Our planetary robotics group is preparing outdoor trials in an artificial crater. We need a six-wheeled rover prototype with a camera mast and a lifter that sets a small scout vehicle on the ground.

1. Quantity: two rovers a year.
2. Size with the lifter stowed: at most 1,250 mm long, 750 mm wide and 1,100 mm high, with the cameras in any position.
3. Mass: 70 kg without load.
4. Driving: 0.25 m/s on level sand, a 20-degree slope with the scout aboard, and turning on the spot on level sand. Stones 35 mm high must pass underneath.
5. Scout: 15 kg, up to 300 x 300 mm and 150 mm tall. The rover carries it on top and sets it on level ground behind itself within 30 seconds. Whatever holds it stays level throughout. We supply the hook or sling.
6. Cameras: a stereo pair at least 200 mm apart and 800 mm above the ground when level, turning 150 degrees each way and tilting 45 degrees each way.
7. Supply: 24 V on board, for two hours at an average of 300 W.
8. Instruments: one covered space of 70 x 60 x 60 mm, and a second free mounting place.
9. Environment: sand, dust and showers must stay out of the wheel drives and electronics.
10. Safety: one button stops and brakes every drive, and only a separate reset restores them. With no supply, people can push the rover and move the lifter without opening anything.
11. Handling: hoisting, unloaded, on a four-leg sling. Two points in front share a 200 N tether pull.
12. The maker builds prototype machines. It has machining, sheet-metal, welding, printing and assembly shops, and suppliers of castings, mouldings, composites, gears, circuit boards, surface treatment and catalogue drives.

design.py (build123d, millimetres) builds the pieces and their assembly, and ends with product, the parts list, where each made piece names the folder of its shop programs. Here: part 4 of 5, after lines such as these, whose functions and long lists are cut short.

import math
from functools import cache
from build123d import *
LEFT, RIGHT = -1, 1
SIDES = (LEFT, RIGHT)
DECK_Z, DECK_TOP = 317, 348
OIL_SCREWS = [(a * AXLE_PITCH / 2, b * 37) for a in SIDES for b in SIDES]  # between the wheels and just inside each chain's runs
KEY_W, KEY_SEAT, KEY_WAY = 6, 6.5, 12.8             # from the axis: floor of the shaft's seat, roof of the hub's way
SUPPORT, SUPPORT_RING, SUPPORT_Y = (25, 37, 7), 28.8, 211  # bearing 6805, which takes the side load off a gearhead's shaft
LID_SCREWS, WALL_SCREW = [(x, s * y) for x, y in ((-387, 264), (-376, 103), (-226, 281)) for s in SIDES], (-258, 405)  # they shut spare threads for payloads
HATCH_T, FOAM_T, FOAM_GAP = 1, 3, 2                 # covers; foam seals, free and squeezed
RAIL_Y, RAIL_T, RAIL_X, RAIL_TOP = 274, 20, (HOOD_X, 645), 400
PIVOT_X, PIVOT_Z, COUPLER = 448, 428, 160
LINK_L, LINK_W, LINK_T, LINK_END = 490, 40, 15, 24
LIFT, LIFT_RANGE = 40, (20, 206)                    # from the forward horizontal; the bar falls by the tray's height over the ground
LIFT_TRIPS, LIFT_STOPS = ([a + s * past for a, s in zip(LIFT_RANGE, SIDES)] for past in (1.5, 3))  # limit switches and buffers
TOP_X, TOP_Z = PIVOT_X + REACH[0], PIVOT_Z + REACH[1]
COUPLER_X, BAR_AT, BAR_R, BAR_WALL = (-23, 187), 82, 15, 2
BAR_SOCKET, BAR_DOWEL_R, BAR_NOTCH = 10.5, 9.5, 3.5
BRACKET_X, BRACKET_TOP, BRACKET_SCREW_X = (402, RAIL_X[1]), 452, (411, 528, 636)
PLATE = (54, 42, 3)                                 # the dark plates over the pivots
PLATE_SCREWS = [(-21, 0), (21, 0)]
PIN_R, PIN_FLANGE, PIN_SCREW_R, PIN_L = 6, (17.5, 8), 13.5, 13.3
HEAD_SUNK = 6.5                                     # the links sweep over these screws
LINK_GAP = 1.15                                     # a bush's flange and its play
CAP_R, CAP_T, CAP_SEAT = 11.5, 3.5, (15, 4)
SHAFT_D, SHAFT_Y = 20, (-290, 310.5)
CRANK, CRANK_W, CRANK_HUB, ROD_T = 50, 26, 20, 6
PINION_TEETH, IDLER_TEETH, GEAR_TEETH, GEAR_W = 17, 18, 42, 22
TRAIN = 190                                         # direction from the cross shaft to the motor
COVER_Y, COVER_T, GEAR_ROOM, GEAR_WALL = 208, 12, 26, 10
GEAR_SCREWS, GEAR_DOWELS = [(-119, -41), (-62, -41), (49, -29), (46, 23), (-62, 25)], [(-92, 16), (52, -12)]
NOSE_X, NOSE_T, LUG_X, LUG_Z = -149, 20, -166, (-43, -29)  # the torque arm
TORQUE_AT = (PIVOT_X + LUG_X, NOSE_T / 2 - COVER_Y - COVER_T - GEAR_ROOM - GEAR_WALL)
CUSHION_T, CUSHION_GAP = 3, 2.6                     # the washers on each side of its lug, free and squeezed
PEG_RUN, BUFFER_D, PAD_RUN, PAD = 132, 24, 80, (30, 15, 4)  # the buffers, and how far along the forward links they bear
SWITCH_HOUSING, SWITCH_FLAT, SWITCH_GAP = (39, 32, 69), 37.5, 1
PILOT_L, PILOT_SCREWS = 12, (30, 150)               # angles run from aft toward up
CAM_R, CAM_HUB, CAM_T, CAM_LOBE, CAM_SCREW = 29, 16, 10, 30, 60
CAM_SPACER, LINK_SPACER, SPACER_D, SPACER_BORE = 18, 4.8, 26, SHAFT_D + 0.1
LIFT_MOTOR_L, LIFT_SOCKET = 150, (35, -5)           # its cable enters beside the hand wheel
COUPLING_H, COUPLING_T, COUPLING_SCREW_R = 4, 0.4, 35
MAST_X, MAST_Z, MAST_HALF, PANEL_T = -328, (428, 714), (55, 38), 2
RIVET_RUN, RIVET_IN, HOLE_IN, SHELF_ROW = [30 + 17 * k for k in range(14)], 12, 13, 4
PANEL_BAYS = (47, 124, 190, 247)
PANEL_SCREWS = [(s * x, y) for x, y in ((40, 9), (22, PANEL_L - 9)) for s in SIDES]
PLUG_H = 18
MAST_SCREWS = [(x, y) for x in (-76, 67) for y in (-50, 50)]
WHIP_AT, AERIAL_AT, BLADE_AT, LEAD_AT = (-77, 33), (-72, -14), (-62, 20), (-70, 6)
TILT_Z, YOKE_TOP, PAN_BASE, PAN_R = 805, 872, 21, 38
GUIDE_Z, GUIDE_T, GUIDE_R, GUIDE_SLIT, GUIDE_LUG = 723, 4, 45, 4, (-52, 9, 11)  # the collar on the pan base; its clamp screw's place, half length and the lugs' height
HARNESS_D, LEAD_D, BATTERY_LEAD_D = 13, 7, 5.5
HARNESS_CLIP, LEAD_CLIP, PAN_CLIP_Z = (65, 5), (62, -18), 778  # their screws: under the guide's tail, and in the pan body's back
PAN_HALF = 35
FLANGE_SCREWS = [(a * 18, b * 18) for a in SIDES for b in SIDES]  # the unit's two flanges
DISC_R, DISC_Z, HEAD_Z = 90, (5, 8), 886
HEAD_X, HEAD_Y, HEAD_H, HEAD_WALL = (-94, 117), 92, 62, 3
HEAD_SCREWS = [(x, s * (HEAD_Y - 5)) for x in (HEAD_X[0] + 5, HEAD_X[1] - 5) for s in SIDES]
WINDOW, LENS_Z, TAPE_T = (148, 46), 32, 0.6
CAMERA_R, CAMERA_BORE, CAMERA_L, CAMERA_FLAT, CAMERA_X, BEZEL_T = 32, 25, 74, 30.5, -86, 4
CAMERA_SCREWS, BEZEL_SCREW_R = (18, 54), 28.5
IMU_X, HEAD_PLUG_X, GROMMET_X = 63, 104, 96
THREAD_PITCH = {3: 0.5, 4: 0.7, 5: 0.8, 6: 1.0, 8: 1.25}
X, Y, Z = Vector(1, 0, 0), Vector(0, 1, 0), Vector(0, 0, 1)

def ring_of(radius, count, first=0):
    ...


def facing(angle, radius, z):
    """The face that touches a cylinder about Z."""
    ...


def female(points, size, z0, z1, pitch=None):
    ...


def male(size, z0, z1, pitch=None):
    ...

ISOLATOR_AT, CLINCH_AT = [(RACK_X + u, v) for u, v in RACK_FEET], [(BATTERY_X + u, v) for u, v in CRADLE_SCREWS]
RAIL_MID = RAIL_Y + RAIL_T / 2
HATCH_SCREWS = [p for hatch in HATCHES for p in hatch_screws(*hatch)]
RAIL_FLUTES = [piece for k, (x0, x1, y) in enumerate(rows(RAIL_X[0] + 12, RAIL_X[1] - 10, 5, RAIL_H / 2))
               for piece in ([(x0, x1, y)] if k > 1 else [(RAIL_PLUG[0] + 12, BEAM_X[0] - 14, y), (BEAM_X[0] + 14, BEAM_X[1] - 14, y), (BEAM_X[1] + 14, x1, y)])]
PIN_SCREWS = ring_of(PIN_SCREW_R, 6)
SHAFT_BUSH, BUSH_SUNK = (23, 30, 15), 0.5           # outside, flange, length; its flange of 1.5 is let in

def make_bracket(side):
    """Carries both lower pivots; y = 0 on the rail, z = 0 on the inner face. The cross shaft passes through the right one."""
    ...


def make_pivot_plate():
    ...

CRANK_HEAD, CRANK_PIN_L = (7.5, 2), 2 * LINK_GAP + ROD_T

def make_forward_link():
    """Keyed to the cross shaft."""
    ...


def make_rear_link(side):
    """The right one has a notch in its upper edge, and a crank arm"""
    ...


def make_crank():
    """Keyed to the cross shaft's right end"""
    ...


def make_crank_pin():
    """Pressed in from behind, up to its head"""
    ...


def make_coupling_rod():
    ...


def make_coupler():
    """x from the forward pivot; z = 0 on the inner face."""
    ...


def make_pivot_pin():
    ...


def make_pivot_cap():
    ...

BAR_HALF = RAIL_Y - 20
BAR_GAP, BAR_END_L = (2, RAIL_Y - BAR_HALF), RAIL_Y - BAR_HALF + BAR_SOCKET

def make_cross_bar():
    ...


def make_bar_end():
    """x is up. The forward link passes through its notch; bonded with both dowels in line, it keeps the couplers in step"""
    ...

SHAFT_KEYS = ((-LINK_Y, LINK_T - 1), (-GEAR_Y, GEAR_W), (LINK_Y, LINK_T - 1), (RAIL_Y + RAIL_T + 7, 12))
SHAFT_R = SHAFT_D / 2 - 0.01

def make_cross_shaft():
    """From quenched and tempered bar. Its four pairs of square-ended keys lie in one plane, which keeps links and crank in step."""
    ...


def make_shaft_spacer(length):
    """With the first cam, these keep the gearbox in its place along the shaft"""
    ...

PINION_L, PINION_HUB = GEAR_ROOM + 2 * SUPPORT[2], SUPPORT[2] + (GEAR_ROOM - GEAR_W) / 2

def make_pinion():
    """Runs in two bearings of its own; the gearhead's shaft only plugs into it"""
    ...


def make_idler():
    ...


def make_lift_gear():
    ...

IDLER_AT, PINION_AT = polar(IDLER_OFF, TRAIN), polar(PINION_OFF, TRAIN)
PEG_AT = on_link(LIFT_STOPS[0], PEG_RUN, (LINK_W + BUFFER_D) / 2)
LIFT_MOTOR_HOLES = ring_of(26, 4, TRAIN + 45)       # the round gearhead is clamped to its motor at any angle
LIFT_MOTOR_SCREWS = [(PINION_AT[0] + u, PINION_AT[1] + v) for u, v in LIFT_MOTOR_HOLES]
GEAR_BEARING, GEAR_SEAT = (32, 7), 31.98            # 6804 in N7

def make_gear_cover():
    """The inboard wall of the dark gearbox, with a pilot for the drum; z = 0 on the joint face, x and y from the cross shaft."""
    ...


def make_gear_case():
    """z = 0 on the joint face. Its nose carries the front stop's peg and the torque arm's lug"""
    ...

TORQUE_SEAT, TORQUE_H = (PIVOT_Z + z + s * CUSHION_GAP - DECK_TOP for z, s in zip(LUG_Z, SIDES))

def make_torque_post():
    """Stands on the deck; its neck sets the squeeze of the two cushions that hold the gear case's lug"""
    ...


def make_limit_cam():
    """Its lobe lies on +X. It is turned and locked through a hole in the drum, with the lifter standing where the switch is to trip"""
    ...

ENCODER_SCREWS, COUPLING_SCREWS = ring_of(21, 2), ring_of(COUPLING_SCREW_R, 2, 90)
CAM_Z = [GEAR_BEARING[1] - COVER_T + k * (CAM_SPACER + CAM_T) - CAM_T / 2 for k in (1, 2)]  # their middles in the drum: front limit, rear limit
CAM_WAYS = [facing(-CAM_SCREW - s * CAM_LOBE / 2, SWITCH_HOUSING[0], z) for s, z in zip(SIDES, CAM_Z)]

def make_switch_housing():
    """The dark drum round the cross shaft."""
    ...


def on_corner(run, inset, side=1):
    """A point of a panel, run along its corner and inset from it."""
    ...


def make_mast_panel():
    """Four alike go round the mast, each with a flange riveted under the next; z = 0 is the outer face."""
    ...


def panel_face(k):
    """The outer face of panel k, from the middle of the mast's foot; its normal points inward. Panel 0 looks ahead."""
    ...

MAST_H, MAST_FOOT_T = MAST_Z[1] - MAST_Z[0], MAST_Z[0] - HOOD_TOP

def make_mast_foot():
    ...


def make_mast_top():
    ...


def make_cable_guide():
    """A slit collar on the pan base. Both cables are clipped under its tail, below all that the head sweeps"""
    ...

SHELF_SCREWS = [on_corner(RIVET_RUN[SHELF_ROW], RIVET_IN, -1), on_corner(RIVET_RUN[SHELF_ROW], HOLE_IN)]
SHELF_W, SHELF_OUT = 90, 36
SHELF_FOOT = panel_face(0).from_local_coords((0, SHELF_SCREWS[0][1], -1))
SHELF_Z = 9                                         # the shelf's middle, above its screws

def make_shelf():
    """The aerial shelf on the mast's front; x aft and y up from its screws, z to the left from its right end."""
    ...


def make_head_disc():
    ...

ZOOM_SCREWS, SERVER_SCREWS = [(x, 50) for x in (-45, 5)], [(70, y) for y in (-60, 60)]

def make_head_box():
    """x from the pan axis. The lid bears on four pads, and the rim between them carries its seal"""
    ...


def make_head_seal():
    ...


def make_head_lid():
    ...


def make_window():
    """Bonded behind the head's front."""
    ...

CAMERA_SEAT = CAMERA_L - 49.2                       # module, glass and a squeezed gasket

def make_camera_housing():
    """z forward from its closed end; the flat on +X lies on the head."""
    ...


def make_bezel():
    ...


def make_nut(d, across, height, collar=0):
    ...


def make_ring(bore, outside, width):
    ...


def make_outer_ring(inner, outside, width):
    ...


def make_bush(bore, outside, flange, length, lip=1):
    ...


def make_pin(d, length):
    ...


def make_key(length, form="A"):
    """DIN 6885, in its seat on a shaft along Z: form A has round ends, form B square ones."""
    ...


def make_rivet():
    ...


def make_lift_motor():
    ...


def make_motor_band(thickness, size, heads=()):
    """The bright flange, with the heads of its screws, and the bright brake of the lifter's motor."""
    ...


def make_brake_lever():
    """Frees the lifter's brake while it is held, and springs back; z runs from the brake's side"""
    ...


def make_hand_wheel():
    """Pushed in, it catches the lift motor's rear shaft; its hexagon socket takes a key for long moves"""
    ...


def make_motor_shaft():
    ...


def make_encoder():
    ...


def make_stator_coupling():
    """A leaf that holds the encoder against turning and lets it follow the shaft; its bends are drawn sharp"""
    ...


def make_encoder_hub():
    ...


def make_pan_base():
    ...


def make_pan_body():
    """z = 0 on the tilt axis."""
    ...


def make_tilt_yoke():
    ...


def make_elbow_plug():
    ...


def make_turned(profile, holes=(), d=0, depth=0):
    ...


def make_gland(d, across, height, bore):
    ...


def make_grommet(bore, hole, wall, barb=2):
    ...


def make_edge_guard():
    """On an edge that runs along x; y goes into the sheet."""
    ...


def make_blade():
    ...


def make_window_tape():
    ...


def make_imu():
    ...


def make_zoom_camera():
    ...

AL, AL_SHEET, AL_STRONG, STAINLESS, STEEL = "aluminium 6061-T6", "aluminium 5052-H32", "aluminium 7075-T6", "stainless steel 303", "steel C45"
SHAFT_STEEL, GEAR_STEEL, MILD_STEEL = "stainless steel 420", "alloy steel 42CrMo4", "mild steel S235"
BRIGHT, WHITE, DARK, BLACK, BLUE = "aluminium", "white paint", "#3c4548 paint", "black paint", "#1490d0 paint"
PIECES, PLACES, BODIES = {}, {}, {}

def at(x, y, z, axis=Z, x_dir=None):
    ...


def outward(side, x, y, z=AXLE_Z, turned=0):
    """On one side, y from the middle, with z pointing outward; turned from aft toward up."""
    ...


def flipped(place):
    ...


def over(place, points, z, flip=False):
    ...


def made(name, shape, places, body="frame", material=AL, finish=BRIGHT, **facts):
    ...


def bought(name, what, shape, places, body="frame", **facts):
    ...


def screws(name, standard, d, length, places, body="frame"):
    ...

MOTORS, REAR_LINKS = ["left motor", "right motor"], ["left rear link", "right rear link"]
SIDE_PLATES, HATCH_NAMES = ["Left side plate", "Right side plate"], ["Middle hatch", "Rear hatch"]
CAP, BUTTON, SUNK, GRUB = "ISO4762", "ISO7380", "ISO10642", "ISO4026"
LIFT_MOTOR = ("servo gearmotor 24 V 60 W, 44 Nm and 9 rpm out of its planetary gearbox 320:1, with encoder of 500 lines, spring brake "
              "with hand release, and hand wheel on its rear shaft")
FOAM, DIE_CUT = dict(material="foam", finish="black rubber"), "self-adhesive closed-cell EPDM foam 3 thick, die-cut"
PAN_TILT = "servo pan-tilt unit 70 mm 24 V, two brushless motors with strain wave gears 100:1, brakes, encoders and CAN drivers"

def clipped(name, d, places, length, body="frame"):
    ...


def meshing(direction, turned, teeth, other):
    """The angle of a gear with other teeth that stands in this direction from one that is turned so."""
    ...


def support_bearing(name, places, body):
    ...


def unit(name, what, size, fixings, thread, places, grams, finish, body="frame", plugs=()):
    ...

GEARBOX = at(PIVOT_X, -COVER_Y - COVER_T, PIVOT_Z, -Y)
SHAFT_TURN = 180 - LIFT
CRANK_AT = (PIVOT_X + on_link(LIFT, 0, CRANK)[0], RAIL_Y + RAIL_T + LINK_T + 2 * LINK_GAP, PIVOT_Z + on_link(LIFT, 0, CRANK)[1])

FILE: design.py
def lay_out_lifter():
    top_frame = "top frame"
    for s, name in zip(SIDES, ("Left bracket", "Right bracket")):
        made(name, make_bracket(s), [at(0, s * RAIL_Y, RAIL_TOP, -Y)])
    screws("Bracket screw", CAP, 5, 50, over(Pos(), [(x, s * RAIL_MID) for s in SIDES for x in BRACKET_SCREW_X], BRACKET_TOP - 12))
    plates = [outward(LEFT, PIVOT_X, RAIL_Y + RAIL_T - PLATE[2], PIVOT_Z)] + [at(PIVOT_X + COUPLER, s * (RAIL_Y + PLATE[2]), PIVOT_Z, -s * Y) for s in SIDES]
    made("Pivot plate", make_pivot_plate(), plates, finish=BLACK)
    screws("Plate screw, thread lock", SUNK, 3, 8, [p for plate in plates for p in over(plate, PLATE_SCREWS, PLATE[2])])
    PIECES["Plate screw, thread lock"]["finish"] = "blackened steel"
    bush = dict(material="acetal (POM)", finish="dark grey plastic")
    bought("Shaft bush", "flanged dry bush 20x23x16.5", make_bush(SHAFT_D + 0.04, *SHAFT_BUSH, 1.5), [outward(s, PIVOT_X, RAIL_Y + BUSH_SUNK, PIVOT_Z) for s in SIDES],
           **bush)
    shaft = at(PIVOT_X, 0, PIVOT_Z, Y) * Rot(0, 0, -SHAFT_TURN)
    made("Cross shaft", make_cross_shaft(), [shaft], "forward links", SHAFT_STEEL, "stainless steel")
    key = dict(material=STEEL, finish="steel")
    for name, seats in (("Link key", SHAFT_KEYS[::2]), ("Gear key", SHAFT_KEYS[1:2]), ("Crank key", SHAFT_KEYS[3:])):
        length = seats[0][1]
        bought(name, f"key DIN 6885 B 6x6x{length}", make_key(length, "B"), [shaft * Pos(0, 0, z) * Rot(0, 0, a) for z, _ in seats for a in (0, 180)], "forward links", **key)
    forward = [at(PIVOT_X, s * (RAIL_Y - LINK_GAP), PIVOT_Z, -s * Y) * Rot(0, 0, s * SHAFT_TURN) for s in SIDES]
    rear = [outward(s, PIVOT_X + COUPLER, RAIL_Y + RAIL_T + LINK_GAP, PIVOT_Z, SHAFT_TURN) for s in SIDES]
    made("Forward link", make_forward_link(), forward, "forward links", AL_STRONG)
    screws("Link set screw, thread lock", GRUB, 6, 10, [f * at(-KEY_SEAT - KEY_W - 10, 0, LINK_T / 2, -X) for f in forward], "forward links")
    for s, name, place, body in zip(SIDES, ("Left rear link", "Right rear link"), rear, REAR_LINKS):
        made(name, make_rear_link(s), [place], body)
    made("Coupler", make_coupler(), [outward(s, TOP_X, RAIL_Y, TOP_Z) for s in SIDES], top_frame)
    made("Cross bar", make_cross_bar(), [at(TOP_X + BAR_AT, 0, TOP_Z, Y)], top_frame)
    ends = [at(TOP_X + BAR_AT, s * BAR_HALF, TOP_Z, s * Y, Z) for s in SIDES]
    made("Bar end", make_bar_end(), ends, top_frame, AL_STRONG)
    bought("Bar dowel", "ISO2338 5x12", make_pin(5, 12), [p * Pos(BAR_DOWEL_R, 0, BAR_END_L - 7) for p in ends], top_frame)
    screws("Bar screw, thread lock", CAP, 6, 12, [outward(s, TOP_X + BAR_AT, RAIL_Y + RAIL_T - HEAD_SUNK, TOP_Z) for s in SIDES], top_frame)
    crank = Pos(-COUPLER, 0, 0) * rear[1]
    made("Crank", make_crank(), [crank], "forward links", AL_STRONG)
    screws("Crank set screw, thread lock", GRUB, 5, 6, [crank * at(-KEY_SEAT - KEY_W - 6, 0, LINK_T / 2, -X)], "forward links")
    crank_pins, cranks = [p * Pos(0, -CRANK, LINK_T) for p in (crank, rear[1])], ["forward links", REAR_LINKS[1]]
    made("Crank pin", make_crank_pin(), crank_pins, cranks, STAINLESS, "stainless steel")
    made("Coupling rod", make_coupling_rod(), [outward(RIGHT, *CRANK_AT)], "coupling rod")
    # Six pivots alike: the rear lower pair, the forward upper pair, the rear upper pair.
    pins = ([outward(s, PIVOT_X + COUPLER, RAIL_Y + RAIL_T, PIVOT_Z) for s in SIDES] + [at(TOP_X, s * RAIL_Y, TOP_Z, -s * Y) for s in SIDES]
            + [outward(s, TOP_X + COUPLER, RAIL_Y + RAIL_T, TOP_Z) for s in SIDES])
    fixed, turning = ["frame", top_frame, top_frame], [*REAR_LINKS, "forward links", "forward links", *REAR_LINKS]
    made("Pivot pin", make_pivot_pin(), pins, fixed, STAINLESS, "stainless steel")
    screws("Pin screw", CAP, 3, 12, [p for pin in pins for p in over(pin, PIN_SCREWS, HEAD_SUNK - RAIL_T, True)], fixed)
    PIECES["Pin screw"]["finish"] = "blackened steel"
    bought("Link bush", "flanged dry bush 12x14x12", make_bush(2 * PIN_R + 0.02, 14, 20, LINK_T - CAP_SEAT[1]), [p * Pos(0, 0, LINK_GAP) for p in pins], turning, **bush)
    bought("Rod bush", "flanged dry bush 12x14x7", make_bush(2 * PIN_R + 0.02, 14, 20, ROD_T), [p * Pos(0, 0, LINK_GAP) for p in crank_pins], "coupling rod", **bush)
    tips, owners = [p * Pos(0, 0, PIN_L) for p in pins] + [p * Pos(0, 0, CRANK_PIN_L) for p in crank_pins], [body for body in fixed for _ in SIDES] + cranks
    bought("Thrust washer", "dry thrust washer 12x28x1", make_ring(12.2, 28, 1), [p * Pos(0, 0, -1) for p in tips], owners, **bush)
    made("Pivot cap", make_pivot_cap(), tips, owners, STAINLESS, "stainless steel")
    screws("Cap screw, thread lock", SUNK, 4, 12, [p * Pos(0, 0, CAP_T) for p in tips], owners)

    g, steel, inset = GEARBOX, dict(material=GEAR_STEEL, finish="blackened steel"), (GEAR_ROOM - GEAR_W) / 2
    hard = dict(material="bearing steel 100Cr6", finish="steel")
    made("Gear cover", make_gear_cover(), [g], finish=BLACK)
    made("Gear case", make_gear_case(), [g], finish=BLACK)
    screws("Gear case screw", CAP, 5, 40, over(g, GEAR_SCREWS, GEAR_ROOM + GEAR_WALL - 6))
    bought("Gear case dowel", "ISO2338 5x12", make_pin(5, 12), over(g, GEAR_DOWELS, -6))
    post, soft = Pos(*TORQUE_AT, DECK_TOP), dict(material="TPU", finish="black rubber")
    made("Torque post", make_torque_post(), [post], finish=BLACK)
    bought("Torque cushion", "polyurethane washer 10x20x3, 95 Shore A", make_ring(10, 20, CUSHION_T), [post * Pos(0, 0, z) for z in (TORQUE_SEAT, TORQUE_H - CUSHION_T)],
           **soft)
    bought("Torque washer", "washer DIN 440 6.6x22x2", make_ring(6.6, 22, 2), [post * Pos(0, 0, TORQUE_H)], material=STEEL, finish="blackened steel")
    screws("Torque screw, thread lock", CAP, 6, 70, [post * Pos(0, 0, TORQUE_H + 2)])
    PIECES["Torque screw, thread lock"]["finish"] = "blackened steel"
    seats = [g * Pos(0, 0, z) for z in (-GEAR_BEARING[1], GEAR_ROOM)]
    bought("Gear bearing cone", "BEARING 6804", make_ring(SHAFT_D, 23.8, GEAR_BEARING[1]), seats, "forward links")
    bought("Gear bearing race", "BEARING 6804", make_outer_ring(23.8, *GEAR_BEARING), seats)
    gear = g * Rot(0, 0, SHAFT_TURN)
    bought("Gear shim", "support ring DIN 988 20x28x2", make_ring(SHAFT_D + 0.1, 28, inset), [gear, gear * Pos(0, 0, inset + GEAR_W)], "forward links", **key)
    made("Lift gear", make_lift_gear(), [gear * Pos(0, 0, inset)], "forward links", **steel)
    peg = g * Pos(*PEG_AT, GEAR_ROOM + GEAR_WALL)
    bought("Stop pin", "hardened dowel pin ISO 8734 12 m6 x 35", make_pin(12.01, 35), [peg * Pos(0, 0, -NOSE_T)], **hard)
    bought("Stop buffer", "polyurethane sleeve 12x24x15, 90 Shore A", make_ring(12.05, BUFFER_D, 15), [peg], **soft)
    idler_turn = meshing(TRAIN, SHAFT_TURN, GEAR_TEETH, IDLER_TEETH)
    pinion_turn = meshing(TRAIN, idler_turn, IDLER_TEETH, PINION_TEETH)
    idler, motor = g * Pos(*IDLER_AT) * Rot(0, 0, idler_turn), g * Pos(*PINION_AT, -COVER_T)
    bought("Idler pin", "hardened dowel pin ISO 8734 12 m6 x 40", make_pin(12.01, 40), [g * Pos(*IDLER_AT, -8)], **hard)
    made("Idler", make_idler(), [idler * Pos(0, 0, inset)], "idler", **steel)
    bought("Idler bush", "PTFE-lined bronze bush 12x14x25", make_ring(12.06, 14, 25), [idler * Pos(0, 0, 0.5)], "idler", material="bronze", finish="bronze")
    bought("Lift motor", LIFT_MOTOR, make_lift_motor(), [motor], finish=BLACK, material="aluminium", grams=1500, threads=female(LIFT_MOTOR_HOLES, 5, 0, -11))
    bought("Lift motor flange", LIFT_MOTOR, make_motor_band(6, 60, ring_of(35, 4, 45)), [motor * Pos(0, 0, -54)], finish=BRIGHT, material="aluminium", grams=40)
    bought("Lift motor brake", LIFT_MOTOR, make_motor_band(24, 56), [motor * Pos(0, 0, -140)], finish=BRIGHT, material="aluminium", grams=150)
    hand = dict(material="aluminium", finish="yellow paint")
    bought("Lift brake release", LIFT_MOTOR, make_brake_lever(), [motor * at(28, 4, -124, X)], grams=4, **hand)
    bought("Lift hand wheel", LIFT_MOTOR, make_hand_wheel(), over(motor, [(0, 0)], -LIFT_MOTOR_L, True), grams=20, **hand)
    bought("Lift motor shaft", LIFT_MOTOR, make_motor_shaft(), [motor * Rot(0, 0, pinion_turn)], "pinion", finish="steel", material="steel", grams=70)
    screws("Lift motor screw, thread lock", CAP, 5, 50, over(g, LIFT_MOTOR_SCREWS, GEAR_ROOM + GEAR_WALL - 6))
    pinion = motor * Rot(0, 0, pinion_turn) * Pos(0, 0, COVER_T + inset - PINION_HUB)
    made("Pinion", make_pinion(), [pinion], "pinion", **steel)
    support_bearing("Pinion", [g * Pos(*PINION_AT, z) for z in (-SUPPORT[2], GEAR_ROOM)], "pinion")
    drum = flipped(g * Pos(0, 0, -COVER_T))
    made("Switch housing", make_switch_housing(), [drum], finish=BLACK)
    screws("Switch housing screw, thread lock", SUNK, 4, 16, [drum * facing(-a, SWITCH_HOUSING[0], PILOT_L / 2).location for a in PILOT_SCREWS])
    PIECES["Switch housing screw, thread lock"]["finish"] = "blackened steel"
    made("Link spacer", make_shaft_spacer(LINK_SPACER), [gear * Pos(0, 0, GEAR_ROOM + GEAR_BEARING[1])], "forward links")
    cams = [g * Pos(0, 0, -COVER_T - z - CAM_T / 2) * Rot(0, 0, trip - LIFT + s * CAM_LOBE / 2) for s, z, trip in zip(SIDES, CAM_Z, LIFT_TRIPS)]
    made("Cam spacer", make_shaft_spacer(CAM_SPACER), [c * Pos(0, 0, CAM_T) for c in cams], "forward links")
    made("Limit cam", make_limit_cam(), cams, "forward links", MILD_STEEL, "zinc steel")
    screws("Cam set screw, thread lock", GRUB, 5, 6, [c * facing(CAM_SCREW, SHAFT_R + 6, CAM_T / 2).location for c in cams], "forward links")
    bought("Limit switch", "inductive proximity switch M8x1x30, 24 V, normally closed, sensing 2 mm", make_turned([(0, -30), (4, -30), (4, 0), (0, 0)]),
           [drum * at(CAM_R + SWITCH_GAP, 0, z, -X) for z in CAM_Z], material="brass", finish="nickel", grams=12, threads=male(8, 0, -25, 1))
    bought("Switch nut", "ISO4035 M8x1", make_nut(8, 13, 4), [drum * at(SWITCH_FLAT, 0, z, X) for z in CAM_Z])
    bought("Drum stopper", "rubber blanking stopper for a hole of 11", make_turned([(0, -6), (5.2, -6), (5.6, -5), (5.6, 0), (7, 0), (6.5, 1.5), (0, 1.5)]),
           [drum * way.location for way in CAM_WAYS], material="rubber EPDM", finish="black rubber")
    coupling, what = drum * Pos(0, 0, SWITCH_HOUSING[2]), "absolute hollow-shaft encoder 58 mm, bore 20, 24 V, SSI"
    bought("Stator coupling", "stator coupling for a 58 mm hollow-shaft encoder", make_stator_coupling(), [coupling], material="stainless spring steel 301",
           finish="stainless steel", flexible=True)
    screws("Coupling screw, thread lock", CAP, 3, 6, over(coupling, COUPLING_SCREWS, COUPLING_T))
    encoder = coupling * Pos(0, 0, COUPLING_H)
    bought("Encoder", what, make_encoder(), [encoder], material="aluminium", finish=BLACK, grams=170, threads=female(ENCODER_SCREWS, 3, 0, 8))
    bought("Encoder hub", what, make_encoder_hub(), [encoder], "forward links", material="aluminium", finish=BLACK, grams=30,
           threads=[{"male": False, "d": 4, "pitch": THREAD_PITCH[4], "from": [16, 0, 35], "to": [SHAFT_R, 0, 35]}])
    screws("Encoder set screw, thread lock", GRUB, 4, 6, [encoder * at(SHAFT_R + 6, 0, 35, X)], "forward links")
    screws("Encoder screw", BUTTON, 3, 6, over(encoder, ENCODER_SCREWS, -COUPLING_T, True))


MAST = Pos(MAST_X, 0, MAST_Z[0])
HEAD = Pos(MAST_X, 0, HEAD_Z)
SHELF_TOP = MAST_Z[0] + SHELF_FOOT.Z + SHELF_Z + 1
HARNESS_CLIPS = [at(MAST_X + HARNESS_CLIP[0], HARNESS_CLIP[1], GUIDE_Z, -Z), at(MAST_X + PAN_HALF, 0, PAN_CLIP_Z, X, -Z)]
LEAD_CLIPS = [at(MAST_X + LEAD_CLIP[0], LEAD_CLIP[1], GUIDE_Z, -Z, -X)]


def lay_out_mast():
    made("Mast foot", make_mast_foot(), [MAST])
    screws("Mast foot screw", CAP, 5, 20, over(MAST, MAST_SCREWS, 0))
    made("Mast top", make_mast_top(), [MAST])
    panels = [MAST * panel_face(k).location for k in range(4)]
    made("Mast panel", make_mast_panel(), panels, material=AL_SHEET)
    screws("Mast screw, thread lock", BUTTON, 4, 8, [p for face in panels for p in over(face, PANEL_SCREWS, 0, True)])
    bought("Mast rivet", "RIVET 3x4", make_rivet(),
           [flipped(face * Pos(*on_corner(s, RIVET_IN, -1))) for k, face in enumerate(panels) for n, s in enumerate(RIVET_RUN) if k or n != SHELF_ROW], finish=BRIGHT)
    made("Aerial shelf", make_shelf(), [MAST * at(SHELF_FOOT.X, SHELF_W / 2, SHELF_FOOT.Z, -Y)], material=AL_SHEET)
    screws("Shelf screw", BUTTON, 3, 10, over(panels[0], SHELF_SCREWS, -2, True))
    bought("Shelf nut", "ISO4032 M3", make_nut(3, 5.5, 2.4), [panels[0] * Pos(*p, z) for p, z in zip(SHELF_SCREWS, (2 * PANEL_T, PANEL_T))])
    black = dict(material="PA6", finish="black plastic")
    whip = [(0, -8), (3, -8), (3, 0), (6, 0), (6, 18), (9, 18), (9, 28), (16, 28), (16, 36), (11, 37), (10, 46), (8, 48), (8, 70), (5, 84), (3, 158), (0, 159)]
    bought("Stub aerial", "stub aerial 433 MHz on an M6 stud", make_turned(whip), [MAST * Pos(*WHIP_AT)], grams=45, threads=male(6, 0, -8), **black)
    shelf = Pos(MAST_X, 0, SHELF_TOP)
    rod_aerial = [(0, -14), (3, -14), (3, 0), (6, 0), (6, 24), (4.5, 28), (4, 160), (0, 162)]
    bought("Rod aerial", "rod aerial 2.4 GHz with M6 bulkhead socket", make_turned(rod_aerial), [shelf * Pos(*AERIAL_AT)], grams=25, threads=male(6, 0, -14), **black)
    bought("Blade aerial", "blade aerial 2.4 GHz on an M6 stud", make_blade(), [shelf * Pos(*BLADE_AT)], material="PA6", finish="#9fb5a5 plastic", grams=20,
           threads=male(6, 0, -10))
    bought("Aerial nut", "ISO4032 M6", make_nut(6, 10, 5.2), over(shelf, [AERIAL_AT, BLADE_AT], -2, True))
    blue, axis = dict(material="aluminium", finish=BLUE), Pos(MAST_X, 0, TILT_Z)
    bought("Pan-tilt base", PAN_TILT, make_pan_base(), [Pos(MAST_X, 0, MAST_Z[1])], grams=300, threads=female(FLANGE_SCREWS, 5, 0, 11), **blue)
    bought("Pan-tilt body", PAN_TILT, make_pan_body(), [axis], "pan body", grams=1150, **blue,
           threads=[{"male": False, "d": 4, "pitch": THREAD_PITCH[4], "from": [PAN_HALF, 0, PAN_CLIP_Z - TILT_Z], "to": [PAN_HALF - 9, 0, PAN_CLIP_Z - TILT_Z]}])
    bought("Pan-tilt plug", PAN_TILT, make_elbow_plug(), [at(MAST_X - 12, -47, 752, -Y)], "pan body", material="brass", finish="nickel", grams=40)
    bought("Pan-tilt yoke", PAN_TILT, make_tilt_yoke(), [axis], "head", grams=320, threads=female(FLANGE_SCREWS, 5, YOKE_TOP - TILT_Z, YOKE_TOP - TILT_Z - 11), **blue)
    screws("Pan base screw, thread lock", CAP, 5, 25, over(MAST, FLANGE_SCREWS, MAST_H - PLUG_H, True))
    guide = Pos(MAST_X, 0, GUIDE_Z)
    made("Cable guide", make_cable_guide(), [guide])
    screws("Guide screw, thread lock", CAP, 4, 20, [guide * at(GUIDE_LUG[0], -GUIDE_LUG[1], GUIDE_LUG[2] / 2, -Y)])
    clipped("Harness", HARNESS_D, HARNESS_CLIPS, 6, ["frame", "pan body"])
    clipped("Pan-tilt lead", LEAD_D, LEAD_CLIPS, 6)
    bought("Edge guard", "edge protection grommet strip for 2 mm sheet, 36 long", make_edge_guard(), [panels[2] * Pos(0, PANEL_BAYS[-1])], material="rubber EPDM",
           finish="black rubber")


def lay_out_head():
    h, floor = "head", HEAD * Pos(0, 0, HEAD_WALL)
    made("Head disc", make_head_disc(), [Pos(MAST_X, 0, YOKE_TOP)], h)
    made("Head box", make_head_box(), [HEAD], h, finish=WHITE, inside=BLACK)
    screws("Head screw, thread lock", CAP, 5, 25, over(floor, FLANGE_SCREWS, 0), h)
    front = HEAD * at(HEAD_X[0] + HEAD_WALL, 0, LENS_Z, X)
    bought("Window tape", "double-sided acrylic foam tape 0.6, die-cut", make_window_tape(), [front], h, material="foam", finish="black rubber")
    made("Head window", make_window(), [front * Pos(0, 0, TAPE_T)], h, "acrylic", "clear")
    bought("Zoom camera", "zoom block camera 12 V 4 W", make_zoom_camera(), [floor * Pos(0, ZOOM_SCREWS[0][1])], h, material="aluminium", finish=BLACK, grams=230,
           threads=female([(x, 0) for x, _ in ZOOM_SCREWS], 3, 0, 10))
    unit("Video server", "video server, 3 inputs, Ethernet, 12 V 5 W", (44, 140, 22), [(0, y) for _, y in SERVER_SCREWS], 3,
         [floor * Pos(SERVER_SCREWS[0][0], 0)], 120, BLACK, h)
    screws("Head unit screw", BUTTON, 3, 10, over(HEAD, ZOOM_SCREWS + SERVER_SCREWS, 0, True), h)
    unit("Head plug", "keyed plug and socket, 15-way, in a shielded hood", (26, 70, 23), [(0, s * 28) for s in SIDES], 3, [flipped(HEAD * Pos(HEAD_PLUG_X, 0))], 45,
         WHITE, h)
    screws("Head plug screw", BUTTON, 3, 10, over(floor, [(HEAD_PLUG_X, s * 28) for s in SIDES], 0), h)
    lid = HEAD * Pos(0, 0, HEAD_H + HEAD_WALL)
    bought("Head seal", DIE_CUT, make_head_seal(), [HEAD * Pos(0, 0, HEAD_H - FOAM_GAP)], h, **FOAM)
    made("Head lid", make_head_lid(), [lid * Pos(0, 0, -HEAD_WALL)], h, finish=WHITE)
    screws("Head lid screw", SUNK, 3, 10, over(lid, HEAD_SCREWS, 0), h)
    bought("Inertial unit", "inertial measurement unit 12 V 0.5 W", make_imu(), [lid * Pos(IMU_X, 0)], h, material="aluminium", finish=WHITE, grams=55)
    screws("Inertial unit screw", BUTTON, 3, 6, over(lid, [(IMU_X + s * 30, 0) for s in SIDES], 3), h)
    cameras = [HEAD * at(CAMERA_X + CAMERA_L, s * (HEAD_Y + CAMERA_FLAT), LENS_Z, -X, -s * Y) for s in SIDES]
    made("Camera housing", make_camera_housing(), cameras, h)
    screws("Camera screw, thread lock", CAP, 4, 8, [HEAD * at(CAMERA_X + x, s * (HEAD_Y - HEAD_WALL), LENS_Z, -s * Y) for s in SIDES for x in CAMERA_SCREWS], h)
    module = [(0, 0), (24.9, 0), (24.9, 46), (21, 46), (21, 40), (11, 40), (11, 44), (0, 45)]
    bought("Stereo camera", "round camera module 50 x 46 with 6 mm lens, 12 V 2 W", make_turned(module), [c * Pos(0, 0, CAMERA_SEAT) for c in cameras], h,
           material="aluminium", finish=BLACK, grams=90)
    bought("Camera glass", "glass window 49.8 x 2", make_turned([(0, 0), (24.9, 0), (24.9, 2), (0, 2)]), [c * Pos(0, 0, CAMERA_SEAT + 46) for c in cameras], h,
           material="glass", finish="clear")
    bought("Camera gasket", "flat gasket 42x49.5x1.5", make_ring(42, 49.5, 1.5), [c * Pos(0, 0, CAMERA_SEAT + 48) for c in cameras], h, material="rubber EPDM",
           finish="black rubber")
    made("Bezel", make_bezel(), [c * Pos(0, 0, CAMERA_L) for c in cameras], h)
    screws("Bezel screw", BUTTON, 3, 10, [p for c in cameras for p in over(c, ring_of(BEZEL_SCREW_R, 4, 45), CAMERA_L + BEZEL_T)], h)
    bought("Camera gland", "cable gland M10x1.5 for 6 mm", make_gland(10, 15, 18, 6.2), [flipped(c) for c in cameras], h, material="brass", finish="nickel", grams=14,
           threads=male(10, 0, -8, 1.5))
    bought("Grommet", "rubber grommet 6x9x3", make_grommet(6.2, 9, HEAD_WALL), [HEAD * at(GROMMET_X, s * HEAD_Y, LENS_Z, s * Y) for s in SIDES], h,
           material="rubber EPDM", finish="black rubber")


# ================================================================ order of assembly
def copies(name, *which):
    return [f"{name}-{k + 1}" for k in which or range(len(PLACES[name][1]))]


def put(names, way, travel):
    return {"put": names if isinstance(names, list) else [names], "from": [round(v, 4) + 0.0 for v in way], "travel": travel}


def fit(name, *which, travel=None, way=1):
    """Copies that come in along their own z (or against it), those of one direction in one step."""
    shape, places = PLACES[name]
    steps = {}
    for k in which or range(len(places)):
        axis = Plane(places[k]).z_dir * way
        steps.setdefault(tuple(round(v, 4) + 0.0 for v in axis), []).append(f"{name}-{k + 1}")
    return [put(names, axis, travel or math.ceil(shape.bounding_box().size.Z) + 2) for axis, names in steps.items()]


def group(name, first, *steps):
    return {"group": name, "steps": sequence({"put": first if isinstance(first, list) else [first]}, *steps)}


def sequence(*steps):
    return [s for step in steps for s in (step if isinstance(step, list) else [step])]


def share(name, k, parts=2):
    count = len(PLACES[name][1]) // parts
    return range(k * count, (k + 1) * count)


def radial(name, k):
    return put(f"{name}-{k + 1}", Plane(PLACES[name][1][k]).x_dir, 8)


def bearing(name, k, way):
    return put([f"{name} bearing cone-{k + 1}", f"{name} bearing race-{k + 1}"], way, 18)


def order_chassis():
    yield {"put": ["Floor-1"]}
    yield from sequence(fit("Floor nut"), put(["Front plate-1", *copies("Bulkhead"), "Rear plate-1"], Z, 20), fit("Floor screw, thread lock"), fit("Vent"),
                        fit("Fuse door nut", travel=12),
                        *[{"put": copies(name), "path": [[0, 0, -25], [30, 0, 0]]} for name in ("Battery lead clip", "Battery lead clip screw, thread lock")],
                        put([*copies("Motor controller"), "Contactor-1", "Safety relay-1", "Shunt regulator-1", *copies("Isolator")], Z, 240), fit("Unit screw, thread lock"),
                        fit("Rack screw, thread lock", 0, 1, 2, 3))
    yield group("rack", "Electronics rack-1", put(["Computer-1", "Network switch-1", *copies("Board spacer")], Z, 15), fit("Rack unit screw, thread lock"),
                fit("Board screw, thread lock", 0, 1, 2, 3), fit("Power board", travel=50), fit("Board screw, thread lock", 4, 5, 6, 7))
    yield from sequence(put("@rack", Z, 230), fit("Rack screw, thread lock", 4, 5, 6, 7), fit("Main switch"), fit("Charging socket"), fit("Panel screw"),
                        fit("Wheel brake release handle", travel=26), fit("Release handle nut", travel=24), fit("Fuse door seal"), fit("Fuse door"), fit("Fuse door screw"))
    for k, s in enumerate(SIDES):
        out, mine, name = s * Y, lambda name: share(name, k), ("left", "right")[k]
        yield group(f"{name} side", f"{SIDE_PLATES[k]}-1", fit("Bearing cup", *mine("Bearing cup"), way=-1), fit("Cup screw", *mine("Cup screw")),
                    put([f"Drive motor-{k + 1}", f"Drive motor shaft-{k + 1}"], -out, 40),
                    fit("Motor screw, thread lock", *mine("Motor screw, thread lock")), fit("Motor pinion", k, travel=28), fit("Pinion set screw, thread lock", k),
                    fit("Case dowel", *mine("Case dowel")), fit("Case seal", k))
        for n in mine("Tensioner post"):
            yield group(f"tensioner {n + 1}", f"Tensioner post-{n + 1}", fit("Tensioner roller", n, way=-1))
        yield from sequence(put(f"@{name} side", out, 180), fit("Side screw, thread lock", *mine("Side screw, thread lock")))
        for n in mine("Tensioner post"):
            yield from sequence(put(f"@tensioner {n + 1}", out, 10), fit("Tensioner plate", n), fit("Tensioner screw", n))
        for n in mine("Axle"):
            yield group(f"axle {n + 1}", f"Axle-{n + 1}", bearing("Inner", n, -out), radial("Sprocket key", n))  # pressed by its inner ring
            yield put(f"@axle {n + 1}", out, 20)
        yield group(f"{name} gear", f"Drive gear-{k + 1}", fit("Drive sprocket", *mine("Drive sprocket"), travel=20),
                    fit("Sprocket screw, thread lock", *mine("Sprocket screw, thread lock")))
        yield from sequence(fit("Axle sprocket", 2 * k, way=-1, travel=100), put(f"@{name} gear", out, 100), fit("Axle sprocket", 2 * k + 1, travel=100),
                            *[{"put": [c], "in_place": "opened"} for c in copies("Wheel chain", *mine("Wheel chain"))])
        yield group(f"{name} case", f"Chain case-{k + 1}", fit("Oil hole nut", *mine("Oil hole nut")),
                    fit("Oil hole screw, thread lock", *mine("Oil hole nut")), fit("Bearing housing", *mine("Bearing housing")),
                    fit("Housing screw, thread lock", *mine("Housing screw, thread lock")), *[bearing("Outer", n, -out) for n in mine("Axle")],
                    fit("Bearing circlip", *mine("Axle"), way=-1, travel=8), bearing("Motor", k, -out), fit("Lip seal", *mine("Lip seal")), fit("Grease nipple", k))
        yield from sequence(put(f"@{name} case", out, 100), fit("Case screw, thread lock", *mine("Case screw, thread lock"), travel=55),
                            *[radial("Hub key", n) for n in mine("Axle")],
                            fit("Hub", *mine("Hub")), fit("Axle washer", *mine("Axle washer"), travel=15),
                            fit("Axle screw, thread lock", *mine("Axle screw, thread lock"), travel=28))
    yield {"put": ["Floor sealant-1"], "in_place": "poured"}
    for name in ("Right-hand wheel", "Straight wheel", "Left-hand wheel"):
        yield from fit(name, travel=60)
    yield from fit("Wheel screw, thread lock")


def order_deck():
    """The box's upper edges are first coated, also round the screws, with non-setting jointing compound, whose film isn't drawn"""
    yield group("deck", "Deck-1", fit("Hatch nut"), fit("Deck gland", travel=10), fit("Deck gland nut"), fit("Hood seal"), *[fit(f"{name} seal") for name in HATCH_NAMES])
    yield from sequence(put("@deck", Z, 35), fit("Deck screw"), fit("Hood spacer", travel=10), fit("Tray spacer", travel=10), fit("Eye block"), fit("Eye block screw"),
                        *[fit(f"{name} cover", travel=35) for name in HATCH_NAMES], fit("Hatch screw, thread lock"))
    yield group("hood front", "Hood front-1", fit("Hood nut", 6, 7))
    yield group("hood", "Hood lid-1", fit("Hood nut", *range(len(LID_SCREWS))), put("@hood front", -Z, 10), put("Hood rear-1", -Z, 75), fit("Hood screw, thread lock"),
                fit("Stop button", travel=45), fit("Reset button", travel=45), fit("Stop button nut", travel=42),
                fit("Harness gland", travel=10), fit("Gland nut"), fit("Mast gland", travel=10), fit("Mast gland nut"), fit("Aerial grommet"), fit("Radio grommet"),
                fit("Radio"), fit("Radio screw, thread lock", 0, 1), fit("Radio box seal"), fit("Radio box"), fit("Radio screw, thread lock", 2, 3, 4, 5))
    for name in ("Beam", "Rear beam"):
        yield group(name.lower(), f"{name}-1", fit(f"{name} dowel"), *[fit("Stop pad")] * (name == "Rear beam"))
    yield group("rails", "Left rail-1", put("@beam", Y, 10), put("@rear beam", Y, 10), put("Right rail-1", Y, 10), fit("Beam screw, thread lock"),
                fit("Rail face screw, thread lock"), fit("Hoisting thread plug"))
    yield from sequence(put("@hood", Z, 80), fit("Ring eye, thread lock", travel=14), fit("Bay plate"), fit("Bay screw"), put("@rails", Z, 30), fit("Rail screw"),
                        fit("Rear rail screw"), put(["Tray-1", "Rear tray-1"], Z, 50), fit("Tray screw, thread lock"), fit("Tray grommet"))
    yield group("payload plate", "Payload plate-1", fit("Payload seal"))
    yield group("payload", "Payload box-1", fit("Post"), fit("Post screw, thread lock"), put("@payload plate", -Z, 20), fit("Payload foot", way=-1),
                fit("Payload screw"))
    yield from sequence(put("@payload", Z, 20), fit("Foot screw"))


def order_lifter():
    along = lambda name, k: put(f"{name}-{k + 1}", Y, 530)
    yield group("motor", ["Lift motor-1", "Lift motor flange-1", "Lift motor brake-1", "Lift brake release-1", "Lift hand wheel-1", "Lift motor shaft-1"])
    yield group("encoder", ["Encoder-1", "Encoder hub-1"], fit("Stator coupling", way=-1), fit("Encoder screw"))
    yield group("idler", "Idler-1", fit("Idler bush"))
    yield group("gear case", "Gear case-1", bearing("Gear", 1, Y), bearing("Pinion", 1, Y), fit("Stop pin"), fit("Stop buffer"))
    yield group("lifter", "Gear cover-1", bearing("Gear", 0, -Y), bearing("Pinion", 0, -Y), fit("Pinion", travel=12), fit("Idler pin"), fit("Gear case dowel"),
                put("Cross shaft-1", Y, 100), fit("Gear shim", 0, travel=75), radial("Gear key", 0), radial("Gear key", 1), fit("Lift gear", travel=80),
                put("@idler", -Y, 40), fit("Gear shim", 1, travel=50), put("@gear case", -Y, 75), fit("Gear case screw", travel=48), put("@motor", Y, 40),
                fit("Lift motor screw, thread lock", travel=58), *[along(name, k) for k in (0, 1) for name in ("Cam spacer", "Limit cam")],
                fit("Cam set screw, thread lock"), along("Switch housing", 0), fit("Switch housing screw, thread lock"), fit("Limit switch", way=-1, travel=12),
                fit("Switch nut", travel=25), fit("Drum stopper"), put("@encoder", Y, 460), fit("Coupling screw, thread lock"), fit("Encoder set screw, thread lock"),
                fit("Link spacer", travel=40), *[radial("Link key", k) for k in range(4)], fit("Forward link", way=-1, travel=55), fit("Link set screw, thread lock"),
                fit("Link bush", 2, 3, way=-1))
    for k, (name, plates) in enumerate((("Left", (0, 1)), ("Right", (2,)))):
        pin = lambda n: sequence(fit("Pivot pin", n), fit("Pin screw", *share("Pin screw", n, 6), travel=20))
        yield group(f"{name} bracket", f"{name} bracket-1", fit("Shaft bush", k, way=-1), pin(k), fit("Pivot plate", *plates),
                    fit("Plate screw, thread lock", *[n for plate in plates for n in share("Plate screw, thread lock", plate, 3)]))
        yield group(f"{name} coupler", f"Coupler-{k + 1}", pin(2 + k), pin(4 + k))
        yield group(f"{name} rear link", f"{name} rear link-1", fit("Link bush", k, 4 + k, way=-1), fit("Crank pin", 1, way=-1) * k)
    yield group("bar", "Cross bar-1", fit("Bar end"), fit("Bar dowel"))
    yield group("crank", "Crank-1", fit("Crank pin", 0, way=-1))
    yield group("coupling rod", "Coupling rod-1", fit("Rod bush", way=-1))
    yield from sequence(fit("Torque post"), fit("Torque cushion", 0, travel=22), put("@lifter", Z, 60), put("@Left bracket", -Y, 25), put("@Right bracket", Y, 40),
                        fit("Bracket screw", travel=65), fit("Torque cushion", 1), fit("Torque washer"), fit("Torque screw, thread lock"),
                        put("@Left coupler", -Y, 20), put("@bar", Y, 17), put("@Right coupler", Y, 20), fit("Bar screw, thread lock"), put("@Left rear link", -Y, 20),
                        put("@Right rear link", Y, 20), radial("Crank key", 0), radial("Crank key", 1), put("@crank", Y, 20), fit("Crank set screw, thread lock"),
                        put("@coupling rod", Y, 12), fit("Thrust washer", travel=8), fit("Pivot cap", travel=8), fit("Cap screw, thread lock"))

def order_mast():
    """The inertial unit is bedded in the same jointing compound as the deck, and that film isn't drawn either"""
    yield group("pan-tilt", ["Pan-tilt base-1", "Pan-tilt body-1", "Pan-tilt plug-1", "Pan-tilt yoke-1"], fit("Cable guide", way=-1, travel=25),
                fit("Guide screw, thread lock"), fit("Mast top", way=-1), fit("Pan base screw, thread lock"))
    yield group("shelf", "Aerial shelf-1", fit("Rod aerial", travel=16), fit("Blade aerial", travel=12), fit("Aerial nut", travel=14))
    side = lambda k: sequence(fit("Mast panel", k, way=-1), fit("Mast screw, thread lock", *share("Mast screw, thread lock", k, 4)))
    yield group("mast", "Mast foot-1", fit("Mast panel", 0, way=-1), fit("Mast screw, thread lock", 0, 1), put("@pan-tilt", X, 60), fit("Mast screw, thread lock", 2, 3),
                side(1), side(3),
                put("@shelf", -X, 40), fit("Shelf screw", travel=40), fit("Shelf nut", travel=30), side(2), fit("Mast rivet"), put("Edge guard-1", -Z, 10),
                *[fit(f"{name} clip{part}") for name in ("Harness", "Pan-tilt lead") for part in ("", " screw, thread lock")])
    yield from sequence(put("@mast", Z, 30), fit("Mast foot screw"), {"put": ["Stub aerial-1"], "path": [[0, 0, 10], [-40, 0, 0]]})
    for k in (0, 1):
        yield group(f"camera {k + 1}", f"Camera housing-{k + 1}", fit("Camera gland", k), fit("Stereo camera", k), fit("Camera glass", k), fit("Camera gasket", k),
                    fit("Bezel", k), fit("Bezel screw", *share("Bezel screw", k)))
    yield group("head", "Head box-1", put("Window tape-1", X, 10), put("Head window-1", X, 10), fit("Grommet"), put("@camera 1", -Y, 10), put("@camera 2", Y, 10),
                fit("Camera screw, thread lock"), fit("Head plug"), fit("Head plug screw"),
                fit("Zoom camera", travel=65), fit("Video server", travel=65), fit("Head unit screw"))
    yield from sequence(fit("Head disc"), put("@head", Z, 30), fit("Head screw, thread lock", travel=28), fit("Head seal"), fit("Head lid"), fit("Head lid screw"), fit("Inertial unit"),
                        fit("Inertial unit screw"))


def order_battery():
    """With the rover on blocks and its main switch off, the battery is plugged in below the floor and then raised; its leads fold over it."""
    yield group("battery", "Battery cradle-1", fit("Cradle seal", travel=10), fit("Battery rod, thread lock", travel=20), fit("Battery", travel=190),
                fit("Battery bar", travel=25), fit("Battery nut", travel=20), fit("Battery plug", travel=12))
    yield from sequence(put("@battery", -Z, 230), fit("Cradle screw, thread lock"))


def joins():
    """Dowels (m6), seals, bushes and clinch nuts are sold oversize for their holes, and drawn at the holes' sizes"""
    pairs = lambda a, b, how, which=None: [[x, y, how] for x, y in zip(copies(a), which or copies(b))]
    twice = lambda name: [c for c in copies(name) for _ in (0, 1)]
    links = ["Left rear link-1", "Right rear link-1"]
    return [*pairs("Inner bearing cone", "Axle", "press"), *pairs("Outer bearing race", "Bearing housing", "press"), *pairs("Bearing circlip", "Bearing housing", "snap"),
            *pairs("Motor bearing race", "Chain case", "press"), *pairs("Pinion bearing race", None, "press", ["Gear cover-1", "Gear case-1"]),
            *pairs("Floor nut", None, "press", len(CLINCH_AT) * ["Floor-1"]), *pairs("Beam dowel", None, "press", twice("Beam")),
            *pairs("Rear beam dowel", None, "press", twice("Rear beam")), *pairs("Stop pad", None, "glue", twice("Rear beam")), *pairs("Bar dowel", "Bar end", "press"),
            *pairs("Oil hole nut", None, "press", [c for c in copies("Chain case") for _ in OIL_SCREWS]),
            *pairs("Hatch nut", None, "press", len(HATCH_SCREWS) * ["Deck-1"]),
            *pairs("Hood nut", None, "press", len(LID_SCREWS) * ["Hood lid-1"] + twice("Hood front")),
            *[[f"{name} seal-1", "Deck-1", "glue"] for name in (*HATCH_NAMES, "Hood")], ["Cradle seal-1", "Battery cradle-1", "glue"],
            ["Radio box seal-1", "Hood lid-1", "glue"], ["Payload seal-1", "Payload plate-1", "glue"], ["Head seal-1", "Head box-1", "glue"],
            *pairs("Case seal", None, "glue", [f"{name}-1" for name in SIDE_PLATES]), *[["Floor sealant-1", f"{name}-1", "glue"] for name in ("Floor", *SIDE_PLATES)],
            ["Fuse door seal-1", "Rear plate-1", "glue"], *[[nut, "Rear plate-1", "press"] for nut in copies("Fuse door nut")], ["Battery plug-1", "Battery-1", "snap"],
            *pairs("Lip seal", "Bearing housing", "press"), *pairs("Case dowel", None, "press", [c for name in SIDE_PLATES for c in twice(name)]),
            *pairs("Gear case dowel", None, "press", twice("Gear cover")),
            *pairs("Gear bearing race", None, "press", ["Gear cover-1", "Gear case-1"]), *pairs("Shaft bush", None, "press", ["Left bracket-1", "Right bracket-1"]),
            *pairs("Link bush", None, "press", links + copies("Forward link") + links), *pairs("Bar end", None, "glue", twice("Cross bar")),
            *pairs("Crank pin", None, "press", ["Crank-1", links[1]]), *pairs("Rod bush", None, "press", twice("Coupling rod")),
            *pairs("Drum stopper", None, "press", twice("Switch housing")), ["Stop buffer-1", "Stop pin-1", "glue"],
            ["Stop pin-1", "Gear case-1", "press"], ["Idler bush-1", "Idler-1", "press"], ["Idler pin-1", "Gear cover-1", "press"],
            *pairs("Grommet", None, "snap", twice("Head box")), ["Tray grommet-1", "Rear tray-1", "snap"], ["Aerial grommet-1", "Hood lid-1", "snap"],
            ["Radio grommet-1", "Hood lid-1", "snap"], ["Cable guide-1", "Pan-tilt base-1", "clamp"], ["Edge guard-1", "Mast panel-3", "glue"],
            ["Window tape-1", "Head box-1", "glue"], ["Head window-1", "Window tape-1", "glue"],
            ["Hood front-1", "Hood lid-1", "weld"], ["Hood rear-1", "Hood lid-1", "weld"], ["Hood rear-1", "Hood front-1", "weld"]]  # TIG, from inside


# Rails
#   24 V battery: LiFePO4 25.6 V 30 Ah with its own 30 A fuse, through its plug and the main switch to the power board, 4 mm2. The
#   charging socket lies between that plug and the switch, also on 4 mm2. The board's fuses are changed through the rear door.
#   24 V drives: from the board through the contactor (60 A) and back, 21 A with all drives at their rating; fuses of 10, 10, 5
#   and 5 A, which let a peak of some seconds through, 1.5 mm2 each. The rail is first charged through 4.7 ohms, and the contactor
#   closes 0.2 s later. Braking current (45 W down a slope of 20 degrees) goes to the battery, or, if that is
#   full, to the shunt regulator at the lifter's controller.
#   24 V logic: a 3 A fuse feeds two converters of 12 V 2 A: one for computer, network switch and watchdog, one for radio and head.
#   24 V safety: a 3 A fuse feeds the safety relay directly. Through the watchdog's transistor and then the relay's two contacts it
#   feeds the precharge and the contactor's coil (0.17 A), and the three controllers' safe torque off inputs and brake outputs (1.2 A).
# Drivers and inputs
#   Left and right drive motors: controllers 1 and 3; one cable for phases and brake, one for the encoder and the brake's release switch.
#   Lift motor: controller 2; one cable for phases, brake and motor encoder, one for the shaft encoder, one for each limit switch.
#   Pan and tilt motors, brakes and encoders: the unit's own drivers; the black cable brings 24 V, and the CAN bus that runs from
#   the computer through the three controllers joins it in a moulded branch.
#   Radio: 12 V from the board, Ethernet from the network switch, and a coaxial lead to each of the three aerials.
#   Cameras and inertial unit: the video server, which the wrapped harness joins to 12 V and the network switch.
#   Stop button: its two contacts are the safety relay's two channels. When the relay drops, the contactor opens, the controllers
#   lose their torque, and the spring brakes lose their supply, which a generating motor cannot keep up. Only the reset button,
#   in series with the contactor's mirror contact, brings it back; its signal contact tells the computer.
#   Watchdog: a monostable on the board keeps that transistor on for 0.2 s after each pulse from the computer, which sends them while
#   its program runs. Without pulses the drives drop and the brakes close, but the relay stays set: when they return, the rail is
#   precharged again and the controllers wait for a new command. If the radio link is lost, the program halts all axes until it is back.
# By hand, with no supply
#   Each handle on the rear plate frees one side's wheel brake through a pull cable; that side won't drive until it is let in again.
#   The lifter's brake is held off by its lever, and the hand wheel winds the links either way: 2.2 turns a degree, 0.2 Nm under full load.
RED, RUBBER, GREY, PALE = "red plastic", "black rubber", "grey plastic", "white plastic"


def cable(d, finish, leaves, *points, arrives=-Z):
    """A point is (x, y, z) on the frame; its body's name may follow, and after that the way in which a clip holds the cable there."""
    spots = [Vector(p[:3]) for p in points]
    ways = [leaves, *(((b - a).normalized() + (c - b).normalized()).normalized() for a, b, c in zip(spots, spots[1:], spots[2:])), arrives]
    rounded = lambda v: [round(c, 2) + 0.0 for c in v]
    return {"d": d, "finish": finish, "through": [[p[3] if p[3:] else "frame", rounded(s), rounded(p[4] if p[4:] else w)] for p, s, w in zip(points, spots, ways)]}


def lane(y, z, *xs):
    return [(x, y, z) for x in xs]
